**Kick-off: wearable stage arm**

A touring performance artist needs a wearable, air-driven arm ending in a five-digit hand. It goes over the right arm and works ahead of the wearer's fist. Every digit can split into two halves that grip. We make one a year at most. The artist's technician assembles and services it with hand tools.

**Wearer:** upper arm up to 330 mm round, forearm up to 270 mm, fist 95 mm wide, elbow to grip 270 to 340 mm. The elbow must bend from straight to 85 degrees. The wearer may push 25 N m against either end of that bend. The wearer's own arm must stay visible.

**Motion:** wrist roll 160 degrees, thumb roll 80, finger bending 70, and 35 between the halves of a digit. Two end positions are enough for each, reached within a second. Fingertips reach at least 300 mm beyond the grip.

**Load:** 0.2 kg in the whole hand, 20 g in one split digit. A 20 N tug at a fingertip or on the hoses must do no harm.

**Mass:** 5 kg at most in all, with as little as possible on the arm.

**Supplies:** air at 6 bar through a size 7.2 coupling; 24 V and 10 W through a 5.5 x 2.1 mm plug. The sound of the mechanism goes to the mixing desk through a 3.5 mm jack. No other line may trail from the wearer.

**Control:** by the fingers of the enclosed hand, without stray commands while it grips. A stop within the free hand's reach must take the air off.

**Environment:** dry indoor stages, 15 to 35 °C, sweat.

**Cost:** a middle-priced one-off; buy what can be bought.

**Shop:** a special-machinery workshop with machining, sheet work, welding, printing and electronics benches, and outside suppliers for castings, mouldings, gears, springs and coatings.

---

**What hangs beyond the fist**

The payload is small; the tug sizes the frame. I estimate the hand at 0.95 kg, centred some 225 mm ahead of the grip. With the wrist drive and the payload that makes about 3 N m at the grip. A 20 N tug at a fingertip 360 mm out adds 7 N m, so I design the frame for 10 N m.

There are eleven powered motions: wrist roll, thumb roll, four finger bends and five splits. Two end positions are enough, so each gets an on/off valve and a fixed orifice for its speed, with no position sensing.

**Where the valves ride**

On the forearm the valves would need short hoses, but eleven valves, two manifolds and a dump valve weigh about 0.55 kg before the control box is added. On a rack offstage, seventeen hoses would trail. I put them on a 40 mm belt. The seventeen 4 mm hoses then run up the arm and down to the waist, and only air, power and sound leave the wearer.

**Holding on to the arm**

A forearm cuff and a grip bar could carry the weight alone: 3 N m over 200 mm is 15 N at the cuff's rear. But a round cuff can turn on a round forearm, and the wrist drive pushes back with up to 0.8 N m. An upper-arm cuff, hinged at the elbow, holds it in line.

Both cuffs are 3 mm clear acrylic, so the arm shows. The forearm cuff is sawn from 100 mm tube; the upper one is sheet bent to an oval, 104 x 124 mm inside. Stainless 304 straps carry the load outside them. The fixing posts are 6 mm in 6.2 mm holes: over 20 K, acrylic moves about 0.09 mm against steel between posts 82 mm apart. The posts bottom on metal, with a soft pad under each head, so screw preload stays off the acrylic.

At the elbow, 4 mm side bars turn on 8 mm pivots between acetal discs. Disc springs press each side with 304 N: 304 x 0.2 x 6.2 mm x 2 faces x 2 sides is 1.5 N m of friction. A stop pin on each side runs in a curved slot at 14 mm radius. The wearer's 25 N m puts 25 / 2 / 0.014 = 890 N on each pin. Holes at 20 mm steps set the forearm length.

The grip is a 16 mm bar, 108 mm long, with 25 mm free all round. It hangs from a steel hoop that ties the cuff's side plates to the wrist bracket. Screws alone could slip in their clearance holes, so two 3 mm spring pins a side take the moment at each of the hoop's joints. At the bracket they stand 13 mm apart: 5 N m / 0.013 is 385 N each, against about 3.1 kN in single shear.

**Wrist and thumb**

A cylinder with rack and pinion would roll the wrist, but 180 degrees on a 10 mm pinion radius needs 31 mm of stroke and cut gears. A bought vane actuator, 42 mm across and 29 mm long, drives the hub directly. It gives 0.8 N m. The hand's weight 30 mm off the axis asks 0.28 N m, and the payload 60 mm off adds 0.12. Two 6901 bearings, 18 mm apart, carry the hand. With the hand's weight, the tug makes about 7 N m there, or 390 N on each, against a static rating of about 1.4 kN. Rubber buffers end the roll 45 degrees before the vane's own stops.

The thumb rolls about its own length on a smaller vane of 0.14 N m. Its 4 mm shaft shouldn't bend, so a 10 mm journal in a bronze bush carries the side load; a pull along the thumb still reaches the shaft, through a set screw. A notch in the thumb's disc meets a rubber sleeve at both ends.

**Four fingers at 20 mm pitch**

A vane at each knuckle would be neat, but the small one takes 15 mm of body and 14 mm of shaft across a 20 mm pitch. Pen cylinders of 6 mm bore and 25 mm stroke lie side by side on the back of the palm instead, each pushing a 20 mm crank. The fingers fan by 3 degrees, so the pitch closes to 17.9 mm at the rocking mounts, where 16.6 mm saddles leave about 1 mm.

Pulling is the weak direction: 12.7 N x 13.3 mm is 0.17 N m at the straight end. A 0.1 kg finger centred at 70 mm, with a quarter of the payload right at its tip, asks 0.14 N m.

Each digit starts with a bought angular gripper, 16.4 mm wide. One hose closes both jaws and a spring opens them. With 0.08 N m a jaw and pads about 88 mm out, the squeeze is 0.9 N. At a friction of 0.2 on two faces that holds 0.36 N; 20 g weighs 0.2 N.

One solid jaw would save screws. I nest three channels and a tip bar, so that a bent tip is changed alone and the middle finger is lengthened in its end channel only. In the second and third channel, a screw draws the tail against a flat seat, which fixes the jaw's bow.

**Making one**

At one a year no tooling pays. Blocks and channels are milled from 6061-T6, round parts turned from aluminium, stainless 303 or bronze, and plates and straps laser-cut, then bent or rolled where needed. Threads and fitted holes are drilled afterwards.

**Commands, sound and lines**

Four lever switches sit ahead of and below the bar, so a finger must leave the grip to press one. The board on the belt drives twelve coils: 11 x 0.55 + 2 = 8.1 W, plus about 0.5 W for the 5 V side. A latching stop on the control box cuts the coil supply, and the dump valve then vents the arm. Contact microphones on the little finger and the thumb feed the jack. Hoses hang in free loops beside the wrist, then run as one tied bundle behind the elbow.

**Assembly and service**

Jaws are built from tip to root and screwed to the grippers. Then come the wrist unit, the palm with its digits and cylinders, the cuffs and elbow, and the hoop and bracket. The hand goes in as one unit on four M4 screws. The hoses follow with the wrist at mid-travel, and the first test is at low pressure.

**Check**

- Wearer: met. The bracket's side walls are milled to 6 mm, since 7 would leave 94 mm between them and touch the widest fist. 108 - 2 x 6 leaves 96 mm, only half a millimetre a side, so a broad fist must still try the fit. The hoop's M4 screws end level with these walls, and an end that stands proud is filed flush. The upper cuff is 367 mm round inside, the forearm cuff has 89 mm between post heads, and the grip lies 265 to 345 mm from the elbow. The elbow bends the 85 degrees asked for. How easily a broad hand slips through the forearm cuff is to be tested.
- 25 N m at the elbow: to be tested; the stop pins hold by calculation, at 75 MPa, or 150 if one side takes all, against about 200 for stainless 303. In the longest setting two screws only 20 mm apart take 625 N each, against about 1100 of friction; if one side takes all, its screws slip until the other side bears too. I would test that first.
- Visible arm: met, except under the metal parts and hoses.
- Travel: met but for the split, with wrist 180, thumb 90 and fingers 78 degrees. The split is drawn at 40, but this gripper pattern is usually listed at 30 from parallel: its maker must confirm 35, or the jaws be bowed to meet past parallel.
- Time: calculated at 0.75 s for the wrist, the slowest; to be tested.
- Reach: met, about 360 mm with straight fingers.
- 0.2 kg and 20 g: to be tested. A split digit holds its 20 g by calculation, but only dry things. The 0.2 kg isn't shown: a finger that straightens against its load has only a fifth in hand for seal friction; if the cylinder takes more, it needs a larger bore. The thumb doesn't oppose the fingers, so the hand carries palm up or hooked.
- 20 N tug: to be tested. On the middle finger's open jaw it puts 20 x 106 / 5 = 420 N on the gripper's cross pin, which its maker must confirm. Along the thumb it loads the small vane's shaft endwise: if less than 20 N is allowed there, the journal needs a retaining collar. For the hoses, the fittings' pull-out force must still be had.
- Mass: estimated at 4.5 to 5 kg with the hoses, close to the limit; to be weighed.
- Air, power and trailing lines: met, with 8.6 W and three lines. Sound reaches the jack, but its level at the desk is to be tried.
- Control: stray commands aren't ruled out yet. The keys stand 28 mm off the bar, but the code that lets four of them command eleven motions must still be written and tried. The stop takes the air off, but the jaws then spring open and drop what they hold; the artist must say whether that will do, or they need spring-closed grippers. Whether the free hand reaches it depends on how the belt is worn: to be tested.
- Environment: met for dry stages; sweat is to be tested, above all on the hoop's spring pins, which are plain spring steel and must be kept oiled. The hoop itself is stainless 304, like the straps: slower to drill and tap than mild steel, which would rust beside the fist unless it were oiled too.
- Hand tools: met, except that the pressed parts need a vice and the air plug's ferrule a crimping tool.
- Cost: not costed; prices must be asked before release.

Two more weak spots remain. At full bend in the shortest setting the cuff rims come within about 31 mm. The stop pins' slots end at 85 degrees, which is all the wearer needs: 10 degrees more, at 86 mm from the pivot, would close the gap by 15 mm, and the 16 mm left could pinch a sleeve, or the skin of a bare arm. Whether the 31 mm spare a bare arm is to be tried on the wearer; if not, the rims must be cut back further. The twelve coil plugs are alike, so a swap works the wrong valve; they go on by label.

design.py (build123d, millimetres) builds the pieces and their assembly, and ends with product, the parts list, where each made piece names the folder of its shop programs. Its other words: bodies: what moves as one, the first standing still; joins: how the copies of a body hold; joints: a tree, each at 0 in the pose drawn; stops: copies that meet at the end of a range; loops: pins that close a linkage; cables: drawn only; order: each copy with the way it comes from, and how far; show: about six seconds of the product at work; stands: false if it is held, hung or bolted down; mounted: what a wall, door or bench holds; yearly: how many are made in a year; spec: the ratings, loads, sizes and flows of such a product; drives: what moves each axis; tools: tool points with their payload. Part 1 of 4:

FILE: design.py
"""Extended Arm: a wearable air-driven arm whose five digits each split into two jaws, with its valve belt.

Arm and hand frames: X runs toward the fingertips, Y toward the thumb, Z out of the back of the hand.
Belt frames: X runs along the belt, Y up, Z away from the wearer.
"""

import math
from collections import defaultdict, namedtuple
from functools import cache

from build123d import *


# ---------------------------------------------------------------- pose
ARM_AT = (-11, 18, 263.5)  # the wrist's axis, at the cross bar
ARM_SLOPE, ARM_SWING, ARM_ROLL = 34.5, 4, 24
ELBOW_BEND, ELBOW_SWING = 25, 85
WRIST_ROLL, WRIST_SWING = 20, 180
THUMB_ROLL, THUMB_SWING = 15, 90
FLEX_LIMITS = (-24, 54)  # the ends of the cylinder's 25 mm stroke
SPLIT_OPEN = 20  # each jaw, from shut
FINGERS = {"little": (-18, 18), "ring": (39, 18), "middle": (13, 0), "index": (21, 17)}
BELT_AT, BELT_DROOP, BELT_LEAN = (445, 132, 285), 21, -1
INLET_RUN = [(20, 68, 90), (16, 230, 25), (14, 0, 0)]  # the inlet hose: straight, then radius and angle

# ---------------------------------------------------------------- standard sizes
PITCH = {2: 0.4, 2.5: 0.45, 3: 0.5, 4: 0.7, 5: 0.8, 6: 1}  # ISO metric coarse
CLEAR = {2: 2.2, 2.5: 2.7, 3: 3.4, 4: 4.5, 5: 5.5}
CAP_HEAD = {2: (3.8, 1.5), 2.5: (4.5, 2), 3: (5.5, 2.5), 4: (7, 3)}  # ISO 4762: head, key
BUTTON_HEAD = {3: (5.7, 1.65, 2), 4: (7.6, 2.2, 2.5), 5: (9.5, 2.75, 3)}  # ISO 7380: head, height, key
WASHERS = {3: (3.2, 7, 0.5), 4: (4.3, 9, 0.8), 6: (6.4, 12, 1.6)}  # ISO 7089
LARGE_WASHER = (4.3, 12, 1)  # ISO 7093 M4
SPACER_D = {4: 8, 5: 10}
THIN_NUTS = {3: (5.5, 1.5), 6: (10, 3)}  # ISO 4035
PANEL_HOLE = {12: 12.2, 16: 16.2}
SINK = 2.24  # ISO 10642: head over thread diameter
G18, G18_PITCH = 9.728, 0.907  # G1/8
HOSE_D, FEED_D, INLET_D, INLET_BORE = 4, 6, 14, 8
LEAD_IN = 0.3
DRILL_POINT = 118

# ---------------------------------------------------------------- air gripper, 10 mm bore
GRIP_L, GRIP_W, GRIP_H = 38.6, 16.4, 23
GRIP_BORE, GRIP_BORE_X, GRIP_PISTON_L, GRIP_ROD = 10, 12, 6, 4
GRIP_SLOT_X, GRIP_SLOT_W = 27, 6.6
GRIP_GROOVE_W, GRIP_GROOVE_H = 5.8, 0.6
GRIP_PORT_X = 20
GRIP_RECESS, GRIP_RECESS_H, GRIP_SCREW_Z, GRIP_TAP = 11, 1.5, 9, 6  # rear face of the MHC2-10 pattern: pilot 11 H9 between two M3 at 18
GRIP_SPIGOT, GRIP_SPIGOT_H = GRIP_RECESS - 0.04, 1.2
LEVER_X, LEVER_Z, LEVER_PIN = 35.8, 5, 2
LEVER_L, LEVER_W, LEVER_T = 16.6, 6.4, 4
LEVER_SCREWS = (8.5, 14.2)  # M2.5
GRIP_STROKE = LEVER_Z * math.tan(math.radians(SPLIT_OPEN))
GRIP_OVERTRAVEL = 0.8  # the levers could shut 9 degrees past parallel, so that the pads always meet first

# ---------------------------------------------------------------- jaws (Z points away from the other jaw)
NEST = 0.06  # play of one channel in the next
MID_BOW, END_BOW = 16, -5
ROOT_X, ROOT_STEP, ROOT_PIVOT = 5.3, 18, 33
ROOT_SINK, ROOT_SINK_H = 4.7, 2
ROOT_TAIL_W, ROOT_W = 12, 16
ROOT_LOW, ROOT_TAIL_TOP, ROOT_ROOF, ROOT_TOP = -4.2, 5.5, 4.9, 7.4
ROOT_POCKET_X, ROOT_DRAW = 19.4, 24
MID_W, MID_PIVOT, MID_PIVOT_Z = 13, 26.5, -0.7
MID_LOW, MID_ROOF, MID_TOP = -4.2, 2.3, 4.5
MID_TAIL, MID_TAIL_H, SEAT_BLEND = 11.5, 6, 3.2
MID_POCKET_X, MID_DRAW = 5, 21
END_W, END_L, END_EXTRA = 10, 17, 9  # the middle finger's are longer
END_LOW, END_ROOF, END_TOP = -3, 1.3, 2.8
END_TAIL, END_TAIL_H = 8, 4.5
TIP_W, TIP_LOW, TIP_X, TIP_END, TIP_BEVEL = 6, -2.2, 4, 37, 1
TIP_SCREWS = (8, 14)
PAD_X, PAD_END, PAD_W, PAD_T = 21, 39, 16, 2
PAD_SCREWS = (24.5, 33)

# ---------------------------------------------------------------- knuckles (origin on the knuckle pin)
KNUCKLE_PITCH, FAN = 20, 3
CRANK, CRANK_BACK = 20, 15
GRIP_X, GRIP_Z = 8.5, 1.5
WEB_W, EYE_R, CRANK_EYE_R = 5, 4.5, 4
FLANGE_T, FLANGE_H, WEB_FILLET = 3, 26, 1.6
HAUNCH_T, HAUNCH_FILLET = 7, 3.1  # the flange is thicker where it carries the crank
PIN_D, PIN_PLAY, PIN_HEAD, PIN_HEAD_H = 3, 0.04, 5.5, 2.5
CLIP_GROOVE, CLIP_T, PIN_TIP = 2.3, 0.6, 1  # DIN 6799
BUSH_D, PRESS, DOWEL_PRESS = 5, 0.04, 0.02
FORK_W, FORK_SLOT, FORK_R, FORK_L, FORK_THROAT, FORK_TOP = 10, 5.2, 4, 28, 7, 4.5
FORK_SCREWS = (-17.5, -24)
CLEVIS_L, CLEVIS_R, CLEVIS_THROAT, ROD_IN = 12.5, 3.5, 6.5, 5.5
TRUNNION = (-40, 0, 20)
TRUNNION_L, TRUNNION_W, TRUNNION_PIN, TRUNNION_PIN_L = 9, 11, 2.5, 5
SADDLE_L, SADDLE_W, SADDLE_SLOT, SADDLE_BASE, SADDLE_SCREW_Y = 8, 16.6, 11.2, 4.5, 3.2

# ---------------------------------------------------------------- pen cylinder, 6 mm bore (origin on the nose's shoulder)
CYL_BORE, CYL_ROD, CYL_BARREL, CYL_NOSE, CYL_NOSE_L = 6, 3, 7.5, 6, 15
CYL_COVER, CYL_COVER_L, CYL_REAR_AF, CYL_REAR_L, CYL_L = 10.5, 12, 8, 9, 66
CYL_PORT_X, CYL_PISTON_L, ROD_THREAD_L = -6, 8, 8
CYL_ELBOW_TURN = 130

# ---------------------------------------------------------------- palm and thumb (origin between the knuckles)
PALM_AT, PALM_PITCH = (218.5, 0, 8), 12
PALM_LOW, PALM_TOP, PALM_FRONT, PALM_REAR = 3.5, 8.5, -8, -92
PALM_FRONT_W, PALM_REAR_W = 78, 56
PALM_SCREWS = [(x, y) for x in (-87, -76) for y in (-9, 9)]
THUMB_AT, THUMB_DROOP, THUMB_SPREAD = (-55, 47, -45), 38, 34
DISC_D, DISC_T, NECK_D, NECK_L = 26, 4, 12, 3.4
JOURNAL_D, JOURNAL_PLAY, JOURNAL_L, DISC_SET_X = 10, 0.03, 11.8, 11
THUMB_BUSH_D, THUMB_BUSH_FLANGE, THUMB_BUSH_T, THUMB_END_PLAY = 14, 30, 6, 0.05
STUD_TURN, STUD_SHANK_L, STUD_THREAD_L, STUD_AF, STUD_FOOT, STUD_LIP = 300, 14, 7, 5.5, 4, (5, 0.6)  # the thumb's stop
SLEEVE_BORE, SLEEVE_D, SLEEVE_L, NOTCH_R, NOTCH_FILLET = 4, 8, 8, 7.5, 2.1
THUMB_SHEET, THUMB_BEND_R = 3, 3
THUMB_FACE_X, THUMB_STRIP_Z, THUMB_BRACKET_W = -13, 20.5, 31
THUMB_TAB_X, THUMB_TAB_L = (-15, 7), 14
THUMB_TAB_SCREWS, THUMB_TAB_ROW = (-9, 1), 9
Vane = namedtuple("Vane", "d long boss boss_l shaft shaft_l circle")
THUMB_VANE, THUMB_VANE_TAP = Vane(29, 15, 9, 2.5, 4, 14, 24), 6  # face of the CRB2-10 pattern: boss 9, three M3 on a circle of 24
WRIST_VANE = Vane(42, 29, 14, 4, 6, 18, 36)  # face of the CRB2-20 pattern: boss 14, three holes on a circle of 36
VANE_FLAT, VANE_PORT_TURN, WRIST_ELBOW_TURNS = 0.5, 25, (0, 90)
PICKUP_D, PICKUP_H = 26, 8
FINGER_PICKUP, THUMB_PICKUP = (13, 9), (22, -4)  # on the gripper's side
COUPLER, COUPLER_AT, COUPLER_LEADS = (20, 14, 8), (-28, 38, -9), 3.5  # under the palm's edge
GRIP_ELBOW_TURN, THUMB_OPEN = 25, 20

# ---------------------------------------------------------------- wrist
BEARING_BORE, BEARING_D, BEARING_W = 12, 24, 6  # 6901
HOUSING_X, HOUSING_FLANGE_L, HOUSING_END, HOUSING_R, HOUSING_LIP = 65, 12, 103, 16, 20
BEARINGS_X, RING_BORE = (77, 95), 21
HOUSING_SCREWS = [(x, y) for x in (80, 96) for y in (-10, 10)]
HUB_X, HUB_SET_X, HUB_SHOULDER, HUB_FLANGE_X, HUB_FLANGE_T, HUB_FLANGE_D = 70, 73, 15, 106, 5, 32
HUB_SPIGOT, HUB_SPIGOT_L, HUB_SCREW = 12, 2, 8.5
CIRCLIP_GROOVE, CIRCLIP_SLOT, CIRCLIP_T = 11.5, 1.1, 1  # DIN 471
BLOCK_W, BLOCK_T, BLOCK_LOW, BLOCK_ARM, BLOCK_FRONT = 28, 10, -28, 13, -71
HEEL_X, HEEL_T, BLOCK_SHOULDER, BLOCK_FILLET = 92, 7.5, 17, 4.2
BUFFER_X, BUFFER_Y, BUFFER_D, BUFFER_H, BUFFER_STUD, BUFFER_PLATE = 97, 24, 10, 10, 5, 1

# ---------------------------------------------------------------- bracket and hand frame
TRAY_LOW, TRAY_SKIN, TRAY_TOP, TRAY_WALL = 10, 23, 29, 6
TRAY_X, TRAY_REAR, TRAY_SHOULDER, TRAY_FRONT, TRAY_FRONT_W = 9, 13, 27, 75, 58
EAR_X = 91
CHEEK_L, CHEEK_T, CHEEK_SCREW = 45, 1.5, 15.5
GUARD_T, GUARD_REAR, GUARD_FRONT, GUARD_FRONT_W = 4, -24, 104, 48
GUARD_SCREWS = [(56, 6), (56, 27), (29, -33)]
BAR_D, BAR_X, BAR_DROP, BAR_TAP = 16, 5, 27, 14  # 25 mm stay free all round the bar, for the fingers
HOOP_Z, HOOP_IN, HOOP_T, HOOP_H, HOOP_TILT, HOOP_FILLET = 20, 54, 4, 16, 12, 3
HOOP_TIP, HOOP_ARC = 28, -17
HOOP_TRAY_SCREWS, HOOP_GUSSET_SCREWS = (14, 22.5), (1, -9)
DOWEL_D, DOWEL_L, DOWEL_WALL, DOWEL_SLOT = 3, 8, 0.6, 0.36  # slotted spring pin ISO 8752, as fitted
TRAY_DOWELS, GUSSET_DOWELS = [(12, 5), (25, 5)], [(3.5, -5), (-12.5, 5)]
TRAY_RELIEF_X, TRAY_RELIEF_H, TRAY_RELIEF_R = 22, 1.5, 6.5  # lets the rear dowels be driven right through
GUSSET_T = 5
GUSSET = [(7, 10), (-26, 8), (-46, -32), (-100, -30), (-104, -10), (-72, 24), (-20, 33), (7, 27)]
KEY_PLATE_T, KEY_PLATE_R, KEY_PLATE_BORE, KEY_ROW = 3, 22.5, 24, (84, 10)
KEY_Y, KEY_Z, KEY_LIFT = -8, -47, 6
SWITCH_PITCH, SWITCH_HOLES, SWITCH_T = 21, 9.5, 6.4
SWITCH_HINGE, SWITCH_LIFT, SWITCH_PRESS = (-8.6, 7.6), 12.5, 10.5
SWITCH_TABS, SWITCH_TAB_END = (-8, 0.8, 8), 9.3  # common, normally open, normally closed

# ---------------------------------------------------------------- cuffs (origin on their axis)
CUFF_Z, CUFF_D, CUFF_WALL = -16, 100, 3
UPPER_W = 110
UPPER_FLAT = 20  # makes it an oval, 104 x 124 inside and 367 round, for a man's flexed arm
FOREARM_CUFF, UPPER_CUFF = (-212, -78), (-174, -45)
FOREARM_BEVELS, UPPER_BEVEL = (21, 0), 21  # both rims fall back from the crook of the elbow: 31 mm apart at full bend as drawn, 48 in the next setting
RING_X, RING_D, RING_PLAY, RING_SLOT_W = (-98, -78), 122, 1.2, 24
RING_SCREWS = [(x, z) for x in (-93, -83) for z in (-5, 5)]
BAND_W, BAND_T, BAND_ARC, BAND_LEG = 22, 1, 204, 10
FOREARM_BANDS, UPPER_BAND, UPPER_POST = (-114, -180), -78, -160
STRAP_W, STRAP_T = 20, 4  # one diameter of thread for M4
FOREARM_STRAP, UPPER_STRAP = (-212, -78), (-171, -24)
POST_D, POST_L, POST_HEAD, POST_HEAD_T, POST_PAD_T = 6, 4, 10, 1.2, 1.2
POST_PLAY = 0.2  # twice what 20 K moves the acrylic against its strap; the barrels carry the cuff, at 4.5 MPa under the full elbow load
RAIL_W, RAIL_T, RAIL_FRONT = 16, 4, -134
# The rails are screwed on in the holes that suit the wearer: the pivot lies 266 to 346 mm from the grip, in steps of 20, the last for a man. They are drawn in the first
ELBOW_X, RAIL_HOLES, STRAP_HOLES, TONGUE_END = -266, (-143, -163, -183, -203), (-143, -163, -203, -223, -243), -249
ELBOW_PIN, ELBOW_PIN_PLAY = 8, 0.05
FRICTION_D, FRICTION_T, COVER_T, ELBOW_THREAD_L = 16, 1, 2, 8.5
ELBOW_HEAD, ELBOW_HEAD_T, SPANNER_PIN, SPANNER_R = 18, 2, 2.5, 6
LOCK_NUT_FLANGE, LOCK_NUT_H, LOCK_NUT_COLLAR = (11.8, 1), 5.6, 1.5  # DIN 6926 M5
SPRING_D, SPRING_BORE, SPRING_T, SPRING_FREE, SPRING_SQUEEZE, SPRINGS = 16, 8.2, 0.6, 1.05, 0.225, 3  # DIN 2093 B 16 in series, each at half its travel: 304 N
STOP_R, STOP_PIN, STOP_PIN_END, STOP_PIN_PLAY, STOP_FLOAT, STOP_SLOT = 14, 7, 5, 0.1, 0.4, 7.4
RAIL_HEAD_R, LINK_HEAD_R, HEAD_FILLET, COVER_TAB_W, COVER_SCREW = 21, 18.5, 5, 12, -30
LINK_END, LINK_SCREWS, LINK_WINDOW = -98, (-42, -92), 10  # the rear screw ends beside the band
HOSE_RAIL_GAP, HOSE_RAIL_X, HOSE_RAIL_SCREWS, HOSE_RAIL_SLANT, HOSE_RAIL_CLIPS = 16, (-95, 20), (-215, -235), 10, (-32, -84)
CLIP_BORE, CLIP_WALL, CLIP_W, CLIP_REACH = 26, 1.5, 10, 21
TIE_BORE = 21.2
ADAPTER_AT, ADAPTER_R, ADAPTER_TIE = (-128, -86, 4), 6.5, (-176, -95, -13)
LINE_PLUG_AT, LINE_PLUG_WAY = (-136, -70, 16), (-30, 7, 2)

# ---------------------------------------------------------------- belt
BELT_W, BELT_T = 40, 2
BELT_RUN = [(57, 150, 90), (2, 40, 55), (60, 40, 35), (210, 60, 90), (None, 60, 90)]  # straight, then radius and angle
BELT_STATIONS = [(2, 30), (3, 36), (3, 112), (4, 50)]  # straight and place on it: two manifolds, dump valve, control box
BELT_SCREW_X, BELT_PLATE = 17.5, (50, 36, 4)
BUCKLE_L, BUCKLE_GAP, BUCKLE_KEEPER = 26, 4, -29
MANIFOLD, STATION_PITCH, STATIONS = (44, 62, 18), 10, 6
MANIFOLD_P, MANIFOLD_R, MANIFOLD_PORTS_Z = 8, -8, (5, 13)
VALVE_X, VALVE_W, VALVE_H, COIL_END, VALVE_SCREWS = (-20, 8), 9.8, 12, 26, (-15, 3)
SEAM, VALVE_SEAMS, BUCKLE_SEAMS = 0.6, (-10, -2), (-6, 6)
DUMP_BODY, DUMP_PORT_X, DUMP_COIL_L = (44, 40, 20), 8, 36
BOX, BOX_T, BOX_BEND_R, BOX_POSTS = (140, 70, 40), 1.5, 1.5, (61, 27)
BOARD, BOARD_R, BOARD_X, BOARD_LIFT, BOARD_HOLES = (84, 58, 1.6), 2, -15, 10, (38, 25)
STOP_AT, BUTTONS_AT, DISPLAY_AT = (46, 0), [(14, -13), (14, 13)], (-20, 0)
DISPLAY, DISPLAY_WINDOW, DISPLAY_HOLES = (36, 34, 1.6), (30, 16), (15, 14)
GROMMET_HOLE, GROMMET_BORE = 20, 16
LEAD_CLIP_BORE, LEAD_CLIP_AT, LEAD_CLIP_LIFT = 9, (-61.3, -12), 20
SOCKET_Y, SOCKET_Z = 15, 24  # supply and line out
COIL_PLUGS = [(-29 + 8 * k, side * 24.5) for side in (1, -1) for k in range(6)]  # on the board
BOARD_PLUGS = {"switches": (-24, 0), "supply": (37.5, -12), "stop": (37.5, -3), "buttons": (37.5, 9), "display": (-7, 0)}
PLUG_H, PLUG_PITCH, SUPPLY_PLUG_H, SUPPLY_PLUG_PITCH = 6, 2, 7, 2.5  # JST PH, and JST XH for the supply
TAB_PITCH, TAB_L, SLEEVE_TAB = 5, 5, 4.5
STOP_L, BUTTON_L, SOCKET_L = 24, 11, 14

# ---------------------------------------------------------------- sizes that follow
PX, PY, PZ, NX, NY, NZ = (1, 0, 0), (0, 1, 0), (0, 0, 1), (-1, 0, 0), (0, -1, 0), (0, 0, -1)
UP = (Align.CENTER, Align.CENTER, Align.MIN)
SIDES = (1, -1)


def sin(angle):
    return math.sin(math.radians(angle))


def cos(angle):
    return math.cos(math.radians(angle))


def polar(r, angle):
    return r * cos(angle), r * sin(angle)


def crank_pin(flex):
    return Vector(CRANK * sin(flex - CRANK_BACK), 0, CRANK * cos(flex - CRANK_BACK))


def rod_reach(flex):
    """From the trunnion to the crank pin."""
    return (crank_pin(flex) - Vector(TRUNNION)).length


CYL_STROKE = rod_reach(FLEX_LIMITS[1]) - rod_reach(FLEX_LIMITS[0])
HUB_FACE = HUB_FLANGE_X + HUB_FLANGE_T
HOOP_OUT = HOOP_IN + HOOP_T
STRAP_IN = CUFF_D / 2 + BAND_T
STRAP_OUT = STRAP_IN + STRAP_T
LINK_IN = UPPER_W / 2 + BAND_T + STRAP_T
COVER_GAP = RAIL_T + 2 * FRICTION_T
RAIL_IN = LINK_IN + RAIL_T + FRICTION_T
RAIL_GAP, RAIL_SCREWS = round(RAIL_IN - STRAP_OUT), (RAIL_HOLES[0], RAIL_HOLES[-1])
ELBOW_GRIP = 2 * FRICTION_T + 2 * RAIL_T + COVER_T
SPRING_FITTED = SPRING_FREE - SPRING_SQUEEZE
KEY_PLATE_X = HOUSING_X - WRIST_VANE.long - KEY_PLATE_T
GROMMET_Z = BOX_T + LEAD_CLIP_LIFT + CLIP_WALL + LEAD_CLIP_BORE / 2
PALM_ON_HUB = Pos(PALM_AT) * Rot(0, PALM_PITCH, 0)
HOOP_ON_ARM = Pos(0, 0, HOOP_Z) * Rot(0, HOOP_TILT, 0)
THUMB_PLANE = Pos(THUMB_AT) * Rot(-THUMB_DROOP, 0, 0)
THUMB_ON_PALM = THUMB_PLANE * Rot(0, 0, THUMB_SPREAD)
KNUCKLES = {name: Pos(0, (k - 1.5) * KNUCKLE_PITCH, 0) * Rot(0, 0, (k - 1.5) * FAN) for k, name in enumerate(FINGERS)}
STATION_Y = [(k - (STATIONS - 1) / 2) * STATION_PITCH for k in range(STATIONS)]


def point(frame, x=0, y=0, z=0):
    return tuple((frame * Pos(x, y, z)).position)


def heading(frame, way):
    return tuple((frame * Pos(way)).position - frame.position)


def facing(at, way, x_dir=None):
    """A place at a point, with its Z along way."""
    return Location(Plane(origin=at, x_dir=x_dir, z_dir=way))


# ================================================================ holes and other shared features
Bore = namedtuple("Bore", "kind at way d depth sink blind")


def drilled(at, way, d, depth, sink=0):
    return Bore("drill", at, way, d, depth, sink, False)


def reamed(at, way, d, depth, sink=0, blind=False):
    return Bore("ream", at, way, d, depth, sink, blind)


def tapped(at, way, d, depth, blind=False):
    return Bore("tap", at, way, d, depth, 0, blind)


def pilot(bore):
    """Diameter and full depth of the drill that goes before a tap or reamer."""
    if bore.kind == "tap":
        return round(bore.d - PITCH[bore.d], 2), bore.depth + 2 * PITCH[bore.d] * bore.blind
    return (round(bore.d - 0.19, 1), bore.depth + bore.blind) if bore.kind == "ream" else (bore.d, bore.depth)


def rod(at, way, d, long, mode=Mode.ADD):
    with Locations(facing(at, way)):
        Cylinder(d / 2, long, align=UP, mode=mode)


def slab(x, y, z, mode=Mode.ADD):
    """A box between two values on each axis; a single number is a width about the middle."""
    spans = [sorted(v) if isinstance(v, tuple) else (-v / 2, v / 2) for v in (x, y, z)]
    with Locations(tuple(low for low, high in spans)):
        Box(*(high - low for low, high in spans), align=Align.MIN, mode=mode)


def cut(bores):
    for bore in bores:
        rod(bore.at, bore.way, bore.d, bore.depth, Mode.SUBTRACT)
        with Locations(facing(bore.at, bore.way)):
            if bore.sink:
                Cone(bore.sink / 2, bore.d / 2, (bore.sink - bore.d) / 2, align=UP, mode=Mode.SUBTRACT)
            if bore.blind:
                d, depth = pilot(bore)
                Cylinder(d / 2, depth, align=UP, mode=Mode.SUBTRACT)
                with Locations((0, 0, depth)):
                    Cone(d / 2, 0, d / 2 / math.tan(math.radians(DRILL_POINT / 2)), align=UP, mode=Mode.SUBTRACT)


def turned(*profile):
    """Revolves (radius, z) corners about Z."""
    with BuildSketch(Plane.XZ) as half:
        Polygon(*profile, align=None)
    revolve(half.sketch, axis=Axis.Z)


def hexagon(across, z, high, mode=Mode.ADD):
    with BuildSketch(Plane.XY.offset(z)) as flats:
        RegularPolygon(across / 2, 6, major_radius=False)
    extrude(flats.sketch, amount=high, mode=mode)


def corners(sketch, *near):
    """The sketch's corners nearest to these points."""
    return [sketch.vertices().sort_by_distance((*p, 0))[0] for p in near]


def both_sides(half):
    """An outline from its half on the +Y side."""
    return [*half, *[(x, -y) for x, y in reversed(half)]]


# ================================================================ jaws
ROOT_BORES = [
    *[drilled((x, 0, ROOT_TAIL_TOP), NZ, CLEAR[2.5], ROOT_TAIL_TOP - LEVER_T / 2) for x in LEVER_SCREWS],
    drilled((ROOT_DRAW, 0, ROOT_TOP), NZ, CLEAR[2.5], ROOT_TOP - ROOT_ROOF),
    drilled((ROOT_PIVOT, ROOT_W / 2, 0), NY, CLEAR[2], ROOT_W),
]


def make_jaw_root():
    """Sits on the gripper's lever; its forked head takes the middle channel."""
    with BuildPart() as root:
        with BuildSketch(Plane.XZ):
            with BuildLine():
                nose = (ROOT_PIVOT + polar(-ROOT_LOW, 35)[0], polar(-ROOT_LOW, 35)[1])
                Polyline(nose, (ROOT_PIVOT, ROOT_TOP), (ROOT_STEP, ROOT_TOP), (ROOT_STEP, ROOT_TAIL_TOP), (ROOT_X, ROOT_TAIL_TOP), (ROOT_X, ROOT_LOW), (ROOT_PIVOT, ROOT_LOW))
                ThreePointArc((ROOT_PIVOT, ROOT_LOW), (ROOT_PIVOT - ROOT_LOW, 0), nose)
            make_face()
        extrude(amount=ROOT_W / 2, both=True)
        for side in SIDES:
            slab((0, ROOT_STEP), (side * ROOT_TAIL_W / 2, side * ROOT_W), 2 * ROOT_W, Mode.SUBTRACT)
        slab((0, ROOT_POCKET_X + 1), LEVER_W + 0.1, (ROOT_LOW, LEVER_T / 2), Mode.SUBTRACT)
        with BuildSketch(Plane.XY.offset(ROOT_ROOF)):
            with Locations((ROOT_POCKET_X, 0)):
                RectangleRounded(ROOT_PIVOT, MID_W + NEST, 2.1, align=(Align.MIN, Align.CENTER))
        extrude(amount=-ROOT_W, mode=Mode.SUBTRACT)
        slab((ROOT_PIVOT + 0.5, 2 * ROOT_PIVOT), MID_W + NEST, 2 * ROOT_W, Mode.SUBTRACT)
        cut(ROOT_BORES)
        for x in LEVER_SCREWS:
            rod((x, 0, ROOT_TAIL_TOP), NZ, ROOT_SINK, ROOT_SINK_H, Mode.SUBTRACT)
    return root.part


def tail(bow, top, roof, long, high):
    """Three corners of a channel's tail, whose flat seat lies under the next channel's roof when it stands at this bow: the seat's start on the back, its end, and the corner below."""
    return [((top * cos(bow) - roof) / sin(bow), top), *[point(Rot(0, -bow, 0), -long, 0, z)[::2] for z in (roof, roof - high)]]


def draw_thread(bow, back, roof, d, depth):
    """Square to the seat, so far back from the pivot."""
    return tapped(point(Rot(0, -bow, 0), -back, 0, roof), heading(Rot(0, -bow, 0), NZ), d, depth)


def middle_bores(side):
    return [
        tapped((0, MID_W / 2, 0), NY, 2, MID_W),
        drilled((MID_PIVOT, MID_W / 2, MID_PIVOT_Z), NY, CLEAR[2], MID_W),
        drilled((MID_DRAW, 0, MID_TOP), NZ, CLEAR[2], MID_TOP - MID_ROOF),
        draw_thread(side * MID_BOW, ROOT_PIVOT - ROOT_DRAW, ROOT_ROOF, 2.5, MID_TAIL_H + 1.2),
    ]


def make_jaw_middle(side=1):
    """A channel with a tail, which the root's back screw draws up against the root's roof."""
    eye, seat = MID_PIVOT_Z - MID_LOW, tail(side * MID_BOW, MID_TOP, ROOT_ROOF, MID_TAIL, MID_TAIL_H)
    with BuildPart() as middle:
        with BuildSketch(Plane.XZ) as outline:
            with BuildLine():
                nose = (MID_PIVOT + polar(eye, 30)[0], MID_PIVOT_Z + polar(eye, 30)[1])
                Polyline(nose, (MID_PIVOT + 1, MID_TOP), *seat, (0, MID_LOW), (MID_PIVOT, MID_LOW))
                ThreePointArc((MID_PIVOT, MID_LOW), (MID_PIVOT + eye, MID_PIVOT_Z), nose)
            make_face()
            fillet(corners(outline, seat[0]), SEAT_BLEND)
        extrude(amount=MID_W / 2, both=True)
        with BuildSketch(Plane.XY.offset(MID_ROOF)):
            with Locations((MID_POCKET_X, 0)):
                RectangleRounded(2 * MID_PIVOT, END_W + NEST, 2.1, align=(Align.MIN, Align.CENTER))
        extrude(amount=-MID_W, mode=Mode.SUBTRACT)
        slab((MID_PIVOT + 1.2, 2 * MID_PIVOT), END_W + NEST, 2 * MID_W, Mode.SUBTRACT)
        cut(middle_bores(side))
    return middle.part


def make_inner_jaw_middle():
    return make_jaw_middle(-1)


def end_bores(side, extra):
    return [
        tapped((0, END_W / 2, 0), NY, 2, END_W),
        *[drilled((x + extra, 0, END_TOP), NZ, CLEAR[2], END_TOP - END_ROOF) for x in TIP_SCREWS],
        draw_thread(side * END_BOW, MID_PIVOT - MID_DRAW, MID_ROOF - MID_PIVOT_Z, 2, END_TAIL_H + 0.8),
    ]


def make_jaw_end(side=1, extra=0):
    """The narrowest channel; the tip bar lies in it, and its tail is drawn up against the middle channel's roof."""
    seat = tail(side * END_BOW, END_TOP, MID_ROOF - MID_PIVOT_Z, END_TAIL, END_TAIL_H)
    with BuildPart() as end:
        with BuildSketch(Plane.XZ) as outline:
            Polygon(*seat, (0, END_LOW), (END_L + extra, END_LOW), (END_L + extra, END_TOP), align=None)
            fillet(corners(outline, seat[0]), 2 * SEAT_BLEND)
        extrude(amount=END_W / 2, both=True)
        with BuildSketch(Plane.XY.offset(END_ROOF)):
            with Locations((TIP_X + extra - NEST / 2, 0)):
                SlotOverall(2 * END_L, TIP_W + NEST, align=(Align.MIN, Align.CENTER))
        extrude(amount=-END_W, mode=Mode.SUBTRACT)
        cut(end_bores(side, extra))
    return end.part


def make_inner_jaw_end():
    return make_jaw_end(-1)


def make_long_jaw_end():
    return make_jaw_end(1, END_EXTRA)


def make_long_inner_jaw_end():
    return make_jaw_end(-1, END_EXTRA)


TIP_BORES = [tapped((x, 0, END_ROOF), NZ, 2, END_ROOF - TIP_LOW) for x in (*TIP_SCREWS, *PAD_SCREWS)]


def make_tip_bar():
    with BuildPart() as bar:
        with BuildSketch(Plane.XY.offset(TIP_LOW)):
            with Locations((TIP_X, 0)):
                SlotOverall(TIP_END - TIP_X, TIP_W, align=(Align.MIN, Align.CENTER))
        extrude(amount=END_ROOF - TIP_LOW)
        chamfer(bar.edges().group_by(Axis.Z)[-1], TIP_BEVEL)
        cut(TIP_BORES)
    return bar.part


PAD_BORES = [drilled((x, 0, 0), PZ, CLEAR[2], PAD_T, sink=4.5) for x in PAD_SCREWS]


def make_tip_pad():
    """The round-nosed plate that grips; z = 0 is its gripping face."""
    with BuildPart() as pad:
        with BuildSketch() as outline:
            with Locations((PAD_END - PAD_W / 2, 0)):
                Circle(PAD_W / 2)
                Rectangle(PAD_END - PAD_W / 2 - PAD_X, PAD_W, align=(Align.MAX, Align.CENTER))
            fillet(corners(outline, (PAD_X, PAD_W / 2), (PAD_X, -PAD_W / 2)), 0.5)
        extrude(amount=PAD_T)
        cut(PAD_BORES)
    return pad.part


# ================================================================ knuckles
CRANK_AT = crank_pin(0)
KNUCKLE_SCREWS = [(GRIP_SCREW_Z, HAUNCH_T, 12), (-GRIP_SCREW_Z, FLANGE_T, 8)]  # height on the gripper, metal under the head, length
KNUCKLE_BORES = [
    *[reamed((x, WEB_W / 2, z), NY, BUSH_D, WEB_W, sink=BUSH_D + 2 * LEAD_IN) for x, z in ((0, 0), (CRANK_AT.X, CRANK_AT.Z))],
    *[drilled((GRIP_X, 0, GRIP_Z + z), NX, CLEAR[3], thick) for z, thick, long in KNUCKLE_SCREWS],
]


def make_knuckle():
    """Spigoted and screwed to the gripper's rear: an eye for the knuckle pin between the two screws, and one for the rod above them."""
    back, seat, low, top = GRIP_X - FLANGE_T, GRIP_X - HAUNCH_T, CRANK_AT.Z - CRANK_EYE_R, CRANK_AT.Z + CRANK_EYE_R
    neck, screw_z = math.sqrt((EYE_R + WEB_FILLET) ** 2 - (back - WEB_FILLET) ** 2), GRIP_Z + GRIP_SCREW_Z
    with BuildPart() as knuckle:
        with BuildSketch(Plane.XZ) as web:
            Polygon((0, 0), (back - WEB_FILLET, -neck), (GRIP_X, -neck), (GRIP_X, top), (CRANK_AT.X, top), (CRANK_AT.X, low), (seat, low), (seat, screw_z), (back, screw_z), (back, neck), (back - WEB_FILLET, neck), align=None)
            fillet(corners(web, (seat, low)), WEB_FILLET)
            with Locations(*[(back - WEB_FILLET, side * neck) for side in SIDES]):
                Circle(WEB_FILLET, mode=Mode.SUBTRACT)
            Circle(EYE_R)
            with Locations((CRANK_AT.X, CRANK_AT.Z)):
                Circle(CRANK_EYE_R)
        extrude(amount=WEB_W / 2, both=True)
        with BuildSketch(Plane.XZ) as flange:
            foot, head, under = GRIP_Z - FLANGE_H / 2, GRIP_Z + FLANGE_H / 2, neck + HAUNCH_FILLET
            Polygon((back, foot), (GRIP_X, foot), (GRIP_X, head), (seat, head), (seat, under), (back, under), align=None)
            fillet(corners(flange, (back, under)), HAUNCH_FILLET)
        extrude(amount=GRIP_W / 2, both=True)
        rod((GRIP_X, 0, GRIP_Z), PX, GRIP_SPIGOT, GRIP_SPIGOT_H)
        chamfer(knuckle.edges().group_by(Axis.X)[-1], LEAD_IN)
        cut(KNUCKLE_BORES)
    return knuckle.part


BUSH_PROFILE = [(PIN_D / 2, 0), ((BUSH_D + PRESS) / 2 - 0.15, 0), ((BUSH_D + PRESS) / 2, 0.4), ((BUSH_D + PRESS) / 2, WEB_W), (PIN_D / 2, WEB_W)]


def make_pivot_bush():
    with BuildPart() as bush:
        turned(*BUSH_PROFILE)
    return bush.part


PIN_R, PIN_GRIP = (PIN_D - PIN_PLAY) / 2, FORK_W + 0.1
PIN_L = PIN_GRIP + CLIP_T + 0.05 + PIN_TIP
PIN_PROFILE = [(0, 0), (PIN_R, 0), (PIN_R, PIN_GRIP), (CLIP_GROOVE / 2, PIN_GRIP), (CLIP_GROOVE / 2, PIN_L - PIN_TIP),
               (PIN_R, PIN_L - PIN_TIP), (PIN_R, PIN_L - LEAD_IN), (PIN_R - LEAD_IN, PIN_L), (0, PIN_L)]


def make_pivot_pin():
    with BuildPart() as pin:
        hexagon(PIN_HEAD, -PIN_HEAD_H, PIN_HEAD_H)
        turned(*PIN_PROFILE)
    return pin.part


FORK_BORES = [reamed((0, FORK_W / 2, 0), NY, PIN_D, FORK_W, sink=PIN_D + 2 * LEAD_IN), *[tapped((x, 0, FORK_TOP), NZ, 2.5, FORK_TOP + FORK_R) for x in FORK_SCREWS]]


def make_knuckle_fork():
    """Lies in a groove under the palm."""
    with BuildPart() as fork:
        with BuildSketch(Plane.XZ):
            with BuildLine():
                Polyline((0, FORK_R), (-FORK_THROAT, FORK_TOP), (-FORK_L, FORK_TOP), (-FORK_L, -FORK_R), (0, -FORK_R))
                ThreePointArc((0, -FORK_R), (FORK_R, 0), (0, FORK_R))
            make_face()
        extrude(amount=FORK_W / 2, both=True)
        slab((-FORK_THROAT, FORK_L), FORK_SLOT, 2 * FORK_W, Mode.SUBTRACT)
        cut(FORK_BORES)
    return fork.part


CLEVIS_BORES = [reamed((0, FORK_W / 2, 0), NY, PIN_D, FORK_W, sink=PIN_D + 2 * LEAD_IN), tapped((-CLEVIS_L, 0, 0), PX, CYL_ROD, CLEVIS_L - CLEVIS_THROAT)]


def make_rod_clevis():
    with BuildPart() as clevis:
        with BuildSketch(Plane.XZ):
            Circle(CLEVIS_R)
            Rectangle(CLEVIS_L, 2 * CLEVIS_R, align=(Align.MAX, Align.CENTER))
        extrude(amount=FORK_W / 2, both=True)
        slab((-CLEVIS_THROAT, CLEVIS_L), FORK_SLOT, 2 * FORK_W, Mode.SUBTRACT)
        cut(CLEVIS_BORES)
    return clevis.part


TRUNNION_BORES = [drilled((TRUNNION_L / 2, 0, 0), NX, CYL_NOSE + 0.1, TRUNNION_L, sink=CYL_NOSE + 0.1 + 2 * LEAD_IN), reamed((0, TRUNNION_W / 2, 0), NY, TRUNNION_PIN + 0.05, TRUNNION_W)]


def make_trunnion():
    """Takes the cylinder's M6 nose and rocks on two pins."""
    with BuildPart() as block:
        with BuildSketch(Plane.YZ):
            RectangleRounded(TRUNNION_W, TRUNNION_W, 1)
        extrude(amount=TRUNNION_L / 2, both=True)
        cut(TRUNNION_BORES)
    return block.part


SADDLE_LOW = PALM_TOP - TRUNNION[2]
SADDLE_BORES = [reamed((0, SADDLE_W / 2, 0), NY, TRUNNION_PIN - DOWEL_PRESS, SADDLE_W), *[tapped((0, side * SADDLE_SCREW_Y, SADDLE_LOW), PZ, 2.5, SADDLE_BASE) for side in SIDES]]


def make_saddle():
    with BuildPart() as saddle:
        with BuildSketch(Plane.XZ):
            Circle(SADDLE_L / 2)
            Rectangle(SADDLE_L, -SADDLE_LOW, align=(Align.CENTER, Align.MAX))
        extrude(amount=SADDLE_W / 2, both=True)
        slab(2 * SADDLE_L, SADDLE_SLOT, (SADDLE_LOW + SADDLE_BASE, SADDLE_L), Mode.SUBTRACT)
        cut(SADDLE_BORES)
    return saddle.part


# ================================================================ palm and thumb
THUMB_KINK = (THUMB_AT[2] + THUMB_STRIP_Z * cos(THUMB_DROOP) - PALM_LOW) / sin(THUMB_DROOP)  # where the strip's face meets the palm's underside
THUMB_SETBACK = (THUMB_BEND_R + THUMB_SHEET) * math.tan(math.radians(THUMB_DROOP / 2))
THUMB_TAB = THUMB_PLANE * Pos(0, THUMB_KINK, THUMB_STRIP_Z) * Rot(THUMB_DROOP, 0, 0) * Pos(0, -THUMB_SETBACK, 0)  # top face, where the bend ends
THUMB_TAB_HOLES = [point(THUMB_TAB, x, -THUMB_TAB_ROW, 0) for x in THUMB_TAB_SCREWS]
PALM_BORES = [
    *[drilled(point(k, x, 0, PALM_TOP), NZ, CLEAR[2.5], PALM_TOP - FORK_TOP) for k in KNUCKLES.values() for x in FORK_SCREWS],
    *[drilled(point(k, TRUNNION[0], side * SADDLE_SCREW_Y, PALM_TOP), NZ, CLEAR[2.5], PALM_TOP - PALM_LOW) for k in KNUCKLES.values() for side in SIDES],
    *[drilled((x, y, PALM_TOP), NZ, CLEAR[3], PALM_TOP - PALM_LOW, sink=6.8) for x, y in PALM_SCREWS],
    *[tapped((x, y, PALM_TOP), NZ, 3, PALM_TOP - PALM_LOW) for x, y, z in THUMB_TAB_HOLES],
]


def make_palm():
    with BuildPart() as palm:
        with BuildSketch(Plane.XY.offset(PALM_LOW)) as outline:
            Polygon(*both_sides([(PALM_FRONT, PALM_FRONT_W / 2), (PALM_REAR, PALM_REAR_W / 2)]), align=None)
            fillet(outline.vertices(), 2)
        extrude(amount=PALM_TOP - PALM_LOW)
        with BuildSketch(Plane.XY.offset(FORK_TOP)):  # grooves that set the fingers' fan
            with Locations(*KNUCKLES.values()):
                with Locations((-FORK_L - 2.2, 0)):
                    RectangleRounded(FORK_L, FORK_W + 0.1, 2.1, align=(Align.MIN, Align.CENTER))
        extrude(amount=-FORK_TOP, mode=Mode.SUBTRACT)
        cut(PALM_BORES)
    return palm.part


HUB_HOLES = [(y * HUB_SCREW, z * HUB_SCREW) for y in SIDES for z in SIDES]
BLOCK_BORES = [
    *[drilled((HUB_FACE, y, z), PX, CLEAR[3], BLOCK_T) for y, z in HUB_HOLES],
    reamed((HUB_FACE, 0, 0), PX, HUB_SPIGOT, BLOCK_T, sink=HUB_SPIGOT + 1),
    *[tapped(point(PALM_ON_HUB, x, y, PALM_LOW), heading(PALM_ON_HUB, NZ), 3, 8, blind=True) for x, y in PALM_SCREWS],
]


def make_palm_block():
    """A goose neck from the wrist hub to the palm's underside. Its heel reaches back under the housing and meets a buffer at each end of the roll."""
    rear, front = (point(PALM_ON_HUB, x, 0, PALM_LOW)[::2] for x in (PALM_REAR, BLOCK_FRONT))
    with BuildPart() as block:
        with BuildSketch(Plane.XZ) as outline:
            Polygon((HUB_FACE, BLOCK_LOW + HEEL_T), (HEEL_X, BLOCK_LOW + HEEL_T), (HEEL_X, BLOCK_LOW), (HUB_FACE + BLOCK_T, BLOCK_LOW), (HUB_FACE + BLOCK_T, BLOCK_ARM + 2), (front[0] - 2, BLOCK_ARM), front, rear,
                    (HUB_FACE, BLOCK_SHOULDER), align=None)
            fillet(corners(outline, (HUB_FACE + BLOCK_T, BLOCK_ARM + 2), (HUB_FACE, BLOCK_LOW + HEEL_T), (HUB_FACE + BLOCK_T, BLOCK_LOW)), BLOCK_FILLET)
        extrude(amount=BLOCK_W / 2, both=True)
        cut(BLOCK_BORES)
    return block.part


THUMB_VANE_SCREWS = [polar(THUMB_VANE.circle / 2, STUD_TURN - a) for a in (240, 120, 0)]  # the last is the stop stud
THUMB_BRACKET_BORES = [drilled((THUMB_FACE_X, y, z), NX, d, THUMB_SHEET) for (y, z), d in (((0, 0), THUMB_BUSH_D + 0.2), *[(at, CLEAR[3]) for at in THUMB_VANE_SCREWS])]


def thumb_strip():
    """The bracket's middle panel in the thumb's frame, from the face plate's bend to the tab's."""
    edge, back = THUMB_FACE_X - THUMB_SHEET - THUMB_BEND_R, Rot(0, 0, -THUMB_SPREAD)
    tab = [point(back, x, THUMB_KINK + THUMB_SETBACK + run)[:2] for x, run in ((THUMB_TAB_X[0], 3), (THUMB_TAB_X[0], 0), (THUMB_TAB_X[1], 0), (THUMB_TAB_X[1], 3))]
    return [(edge, THUMB_BRACKET_W / 2), (edge - 10, THUMB_BRACKET_W / 2), *tab, (edge - 3, -THUMB_BRACKET_W / 2), (edge, -THUMB_BRACKET_W / 2)]


def make_thumb_bracket():
    """Polished sheet, bent twice: tab under the palm, strip, and face plate for the bush and the vane actuator. In the thumb's frame."""
    outer = THUMB_BEND_R + THUMB_SHEET
    tab = THUMB_ON_PALM.inverse() * THUMB_TAB
    with BuildPart() as bracket:
        with BuildSketch(Plane.XY.offset(THUMB_STRIP_Z - THUMB_SHEET)):
            Polygon(*thumb_strip(), align=None)
        extrude(amount=THUMB_SHEET)
        with BuildSketch(Plane.XZ):
            with Locations((THUMB_FACE_X - outer, THUMB_STRIP_Z - outer)):
                Circle(outer)
                Circle(THUMB_BEND_R, mode=Mode.SUBTRACT)
                Rectangle(outer, outer, align=Align.MIN, mode=Mode.INTERSECT)
        extrude(amount=THUMB_BRACKET_W / 2, both=True)
        with BuildSketch(Plane.YZ.offset(THUMB_FACE_X - THUMB_SHEET)):
            Circle(THUMB_BRACKET_W / 2)
            Rectangle(THUMB_BRACKET_W, THUMB_STRIP_Z - outer, align=(Align.CENTER, Align.MIN))
        extrude(amount=THUMB_SHEET)
        with BuildSketch(Plane(tab * Pos(THUMB_TAB_X[0], 0, -outer) * Plane.YZ.location)):
            Circle(outer)
            Circle(THUMB_BEND_R, mode=Mode.SUBTRACT)
            Polygon((0, 0), polar(2 * outer, 90 - THUMB_DROOP), (0, 2 * outer), align=None, mode=Mode.INTERSECT)
            with Locations((0, THUMB_BEND_R)):
                Rectangle(THUMB_TAB_L, THUMB_SHEET, align=(Align.MAX, Align.MIN))
        extrude(amount=THUMB_TAB_X[1] - THUMB_TAB_X[0])
        cut([drilled(point(THUMB_ON_PALM.inverse(), *at), heading(tab, NZ), CLEAR[3], THUMB_SHEET) for at in THUMB_TAB_HOLES])
        cut(THUMB_BRACKET_BORES)
    return bracket.part


JOURNAL_R, NECK_END = (JOURNAL_D - JOURNAL_PLAY) / 2, -DISC_T - NECK_L
JOURNAL_END = NECK_END - JOURNAL_L
DISC_PROFILE = [(0, GRIP_SPIGOT_H), (GRIP_SPIGOT / 2 - LEAD_IN, GRIP_SPIGOT_H), (GRIP_SPIGOT / 2, GRIP_SPIGOT_H - LEAD_IN), (GRIP_SPIGOT / 2, 0), (DISC_D / 2 - 0.5, 0), (DISC_D / 2, -0.5), (DISC_D / 2, 0.5 - DISC_T),
                (DISC_D / 2 - 0.5, -DISC_T), (NECK_D / 2, -DISC_T), (NECK_D / 2, NECK_END), (JOURNAL_R, NECK_END), (JOURNAL_R, JOURNAL_END + LEAD_IN), (JOURNAL_R - LEAD_IN, JOURNAL_END), (0, JOURNAL_END)]
DISC_BORES = [
    reamed((0, 0, JOURNAL_END), PZ, THUMB_VANE.shaft, GRIP_SPIGOT_H - JOURNAL_END, sink=THUMB_VANE.shaft + 2 * LEAD_IN),
    *[drilled((0, side * GRIP_SCREW_Z, 0), NZ, CLEAR[3], DISC_T) for side in SIDES],
    tapped((JOURNAL_D / 2, 0, -DISC_SET_X), NX, 3, JOURNAL_D / 2 - 1),
]


NOTCH_TURN = STUD_TURN + THUMB_ROLL - THUMB_SWING / 2 - 270  # from the disc's x, which is the thumb's -z
NOTCH_HALF = THUMB_SWING / 2 + math.degrees(math.asin(SLEEVE_D / THUMB_VANE.circle))

def make_thumb_disc():
    """Carries the gripper on a journal, into which the vane actuator's shaft reaches; the walls of the notch in its rim meet the stop sleeve. z = 0 is the gripper's rear face."""
    with BuildPart() as disc:
        turned(*DISC_PROFILE)
        with BuildSketch() as notch:
            Polygon((0, 0), *[polar(DISC_D, NOTCH_TURN + k * NOTCH_HALF) for k in (-1, 0, 1)], align=None)
            Circle(NOTCH_R, mode=Mode.SUBTRACT)
            fillet(corners(notch, *[polar(NOTCH_R, NOTCH_TURN + side * NOTCH_HALF) for side in SIDES]), NOTCH_FILLET)
        extrude(amount=-DISC_T, mode=Mode.SUBTRACT)
        cut(DISC_BORES)
    return disc.part


STUD_NECK = STUD_FOOT + SLEEVE_L
STUD_END = STUD_NECK + STUD_LIP[1]
STUD_PROFILE = [(0, -STUD_SHANK_L), (1.5 - LEAD_IN, -STUD_SHANK_L), (1.5, LEAD_IN - STUD_SHANK_L), (1.5, 0), (SLEEVE_BORE / 2, 0), (SLEEVE_BORE / 2, STUD_NECK), (STUD_LIP[0] / 2, STUD_NECK),
                (STUD_LIP[0] / 2, STUD_END - LEAD_IN), (STUD_LIP[0] / 2 - LEAD_IN, STUD_END), (0, STUD_END)]


def make_stop_stud():
    """From hexagon bar: one of the thumb actuator's three M3 screws, with a stem and a lip for the rubber sleeve."""
    with BuildPart() as stud:
        hexagon(STUD_AF, 0, STUD_FOOT)
        turned(*STUD_PROFILE)
    return stud.part


THUMB_BUSH_SEAT, THUMB_BUSH_NOSE = THUMB_FACE_X - THUMB_SHEET, NECK_END - THUMB_END_PLAY
THUMB_VANE_X = THUMB_BUSH_SEAT - THUMB_BUSH_T
THUMB_PILOT_R, THUMB_PILOT_END = THUMB_VANE.boss / 2 + 0.02, THUMB_VANE_X + THUMB_VANE.boss_l
THUMB_BUSH_OUTSIDE = [(THUMB_BUSH_D / 2 - LEAD_IN, THUMB_BUSH_NOSE), (THUMB_BUSH_D / 2, THUMB_BUSH_NOSE - LEAD_IN), (THUMB_BUSH_D / 2, THUMB_BUSH_SEAT), (THUMB_BUSH_FLANGE / 2 - 0.5, THUMB_BUSH_SEAT),
                      (THUMB_BUSH_FLANGE / 2, THUMB_BUSH_SEAT - 0.5), (THUMB_BUSH_FLANGE / 2, THUMB_VANE_X)]
THUMB_BUSH_INSIDE = [(JOURNAL_D / 2 + LEAD_IN, THUMB_BUSH_NOSE), (JOURNAL_D / 2, THUMB_BUSH_NOSE - LEAD_IN), (JOURNAL_D / 2, THUMB_PILOT_END), (THUMB_PILOT_R, THUMB_PILOT_END), (THUMB_PILOT_R, THUMB_VANE_X)]
THUMB_BUSH_BORES = [
    *[drilled((-z, y, THUMB_BUSH_SEAT), NZ, CLEAR[3], THUMB_BUSH_T) for y, z in THUMB_VANE_SCREWS],
    drilled((THUMB_BUSH_D / 2, 0, -DISC_SET_X), NX, CLEAR[3], THUMB_BUSH_D / 4),  # for the journal's set screw, and for grease
]


def make_thumb_bush():
    """The thumb's own bearing, centred on the actuator's boss: 20 N at the pads gives 13 MPa in it and 30 in the journal, and the 4 mm shaft only turns. Its z is the thumb's x."""
    with BuildPart() as bush:
        turned(*THUMB_BUSH_OUTSIDE, *reversed(THUMB_BUSH_INSIDE))
        cut(THUMB_BUSH_BORES)
    return bush.part


# ================================================================ wrist
WRIST_VANE_SCREWS = [polar(WRIST_VANE.circle / 2, a) for a in (0, 120, 240)]
HUB_SET_TURNS = (0, -90)  # from the flat of the actuator's shaft
HOUSING_BORES = [
    *[tapped((HOUSING_X, y, z), PX, 3, 9, blind=True) for y, z in WRIST_VANE_SCREWS],
    *[tapped((x, y, TRAY_SKIN), NZ, 4, 9, blind=True) for x, y in HOUSING_SCREWS],
    *[drilled((HUB_SET_X, *polar(WRIST_VANE.d / 2, WRIST_ROLL - 90 + a)), (0, *polar(-1, WRIST_ROLL - 90 + a)), CLEAR[4], WRIST_VANE.d / 4) for a in HUB_SET_TURNS],  # for the hub's set screws
]


def make_wrist_housing():
    """Both bearings 6901 lie in one bore 24 H7; the actuator closes it."""
    with BuildPart() as housing:
        for r, end in ((WRIST_VANE.d / 2, HOUSING_X + HOUSING_FLANGE_L), (HOUSING_R, HOUSING_END)):
            with BuildSketch(Plane.YZ.offset(HOUSING_X)):
                Circle(r)
                Rectangle(2 * r, TRAY_SKIN, align=(Align.CENTER, Align.MIN))
            extrude(amount=end - HOUSING_X)
        cut([drilled((HOUSING_X, 0, 0), PX, BEARING_D, BEARINGS_X[1] + BEARING_W - HOUSING_X, sink=BEARING_D + 1), drilled((HOUSING_X, 0, 0), PX, HOUSING_LIP, HOUSING_END - HOUSING_X)])
        cut(HOUSING_BORES)
    return housing.part


def sleeve(bore, d, long, lead=LEAD_IN):
    return [(bore / 2, 0), (d / 2 - lead, 0), (d / 2, lead), (d / 2, long - lead), (d / 2 - lead, long), (bore / 2, long)]


RING_FIT = BEARING_D - 0.04
SPACER_PROFILE = sleeve(RING_BORE, RING_FIT, BEARINGS_X[1] - BEARINGS_X[0] - BEARING_W)


def make_bearing_spacer():
    with BuildPart() as spacer:
        turned(*SPACER_PROFILE)
    return spacer.part


INNER_SPACER_PROFILE = sleeve(BEARING_BORE + 0.2, HUB_SHOULDER, SPACER_PROFILE[-1][1])


def make_inner_spacer():
    """Backs the front inner ring while the hub is pressed in, so that the balls take no force."""
    with BuildPart() as spacer:
        turned(*INNER_SPACER_PROFILE)
    return spacer.part


PILOT_PROFILE = [*sleeve(WRIST_VANE.boss + 0.04, RING_FIT, BEARINGS_X[0] - HOUSING_X)[:-1], (RING_BORE / 2, BEARINGS_X[0] - HOUSING_X), (RING_BORE / 2, WRIST_VANE.boss_l), (WRIST_VANE.boss / 2 + 0.02, WRIST_VANE.boss_l)]
PILOT_BORES = [drilled((*polar(BEARING_D / 2, a), HUB_SET_X - HOUSING_X), (*polar(-1, a), 0), CLEAR[4], BEARING_D / 4) for a in HUB_SET_TURNS]


def make_pilot_ring():
    """Centres the actuator's boss and holds the outer rings against the housing's lip."""
    with BuildPart() as ring:
        turned(*PILOT_PROFILE)
        cut(PILOT_BORES)
    return ring.part


HUB_SEAT = BEARING_BORE / 2 + 0.004  # k5
HUB_PROFILE = [(0, HUB_X), (HUB_SEAT - 0.5, HUB_X), (HUB_SEAT, HUB_X + 0.5), (HUB_SEAT, BEARINGS_X[0] - CIRCLIP_SLOT), (CIRCLIP_GROOVE / 2, BEARINGS_X[0] - CIRCLIP_SLOT), (CIRCLIP_GROOVE / 2, BEARINGS_X[0]),
               (HUB_SEAT, BEARINGS_X[0]), (HUB_SEAT, BEARINGS_X[1] + BEARING_W), (HUB_SHOULDER / 2, BEARINGS_X[1] + BEARING_W), (HUB_SHOULDER / 2, HUB_FLANGE_X), (HUB_FLANGE_D / 2 - 0.5, HUB_FLANGE_X),
               (HUB_FLANGE_D / 2, HUB_FLANGE_X + 0.5), (HUB_FLANGE_D / 2, HUB_FACE - 0.5), (HUB_FLANGE_D / 2 - 0.5, HUB_FACE), (HUB_SPIGOT / 2 - 0.02, HUB_FACE), (HUB_SPIGOT / 2 - 0.02, HUB_FACE + HUB_SPIGOT_L - 0.5),
               (HUB_SPIGOT / 2 - 0.52, HUB_FACE + HUB_SPIGOT_L), (0, HUB_FACE + HUB_SPIGOT_L)]
HUB_BORES = [
    reamed((0, 0, HUB_X), PZ, WRIST_VANE.shaft, HOUSING_X + WRIST_VANE.shaft_l + 1 - HUB_X, sink=WRIST_VANE.shaft + 2 * LEAD_IN, blind=True),
    *[tapped((x, y, HUB_FACE), NZ, 3, HUB_FLANGE_T) for x, y in HUB_HOLES],
    *[tapped((*polar(BEARING_BORE / 2 + 0.1, a), HUB_SET_X), (*polar(-1, a), 0), 4, BEARING_BORE / 3) for a in HUB_SET_TURNS],
]


def make_wrist_hub():
    """Its z is the arm's x."""
    with BuildPart() as hub:
        turned(*HUB_PROFILE)
        cut(HUB_BORES)
    return hub.part


# ================================================================ bracket and hand frame
def dowel_hole(at, way, depth):
    return drilled(at, way, DOWEL_D, depth, sink=DOWEL_D + 2 * LEAD_IN)


FLANK = Vector(TRAY_FRONT, TRAY_FRONT_W / 2) - Vector(TRAY_SHOULDER + 2, HOOP_IN)
CHEEKS = [facing((TRAY_FRONT - FLANK.X / 2, side * (HOOP_IN + FLANK.Y / 2), (TRAY_LOW + TRAY_TOP) / 2), (-FLANK.Y, side * FLANK.X, 0), (FLANK.X, side * FLANK.Y, 0)) for side in SIDES]
TRAY_BORES = [
    *[tapped(point(cheek, side * CHEEK_SCREW), heading(cheek, NZ), 3, 4) for cheek in CHEEKS for side in SIDES],
    *[drilled((x, y, TRAY_TOP), NZ, CLEAR[4], TRAY_TOP - TRAY_SKIN, sink=9) for x, y in HOUSING_SCREWS],
    *[tapped((x, y, TRAY_TOP), NZ, 4, TRAY_TOP - TRAY_SKIN) for x, y in GUARD_SCREWS],
    *[tapped(point(HOOP_ON_ARM, u, side * HOOP_IN), (0, -side, 0), 4, TRAY_WALL + 3) for u in HOOP_TRAY_SCREWS for side in SIDES],
    *[dowel_hole(point(HOOP_ON_ARM, u, side * HOOP_IN, w), (0, -side, 0), TRAY_WALL) for u, w in TRAY_DOWELS for side in SIDES],
    *[tapped((BUFFER_X, side * BUFFER_Y, TRAY_TOP), NZ, 4, TRAY_TOP - TRAY_SKIN) for side in SIDES],
]
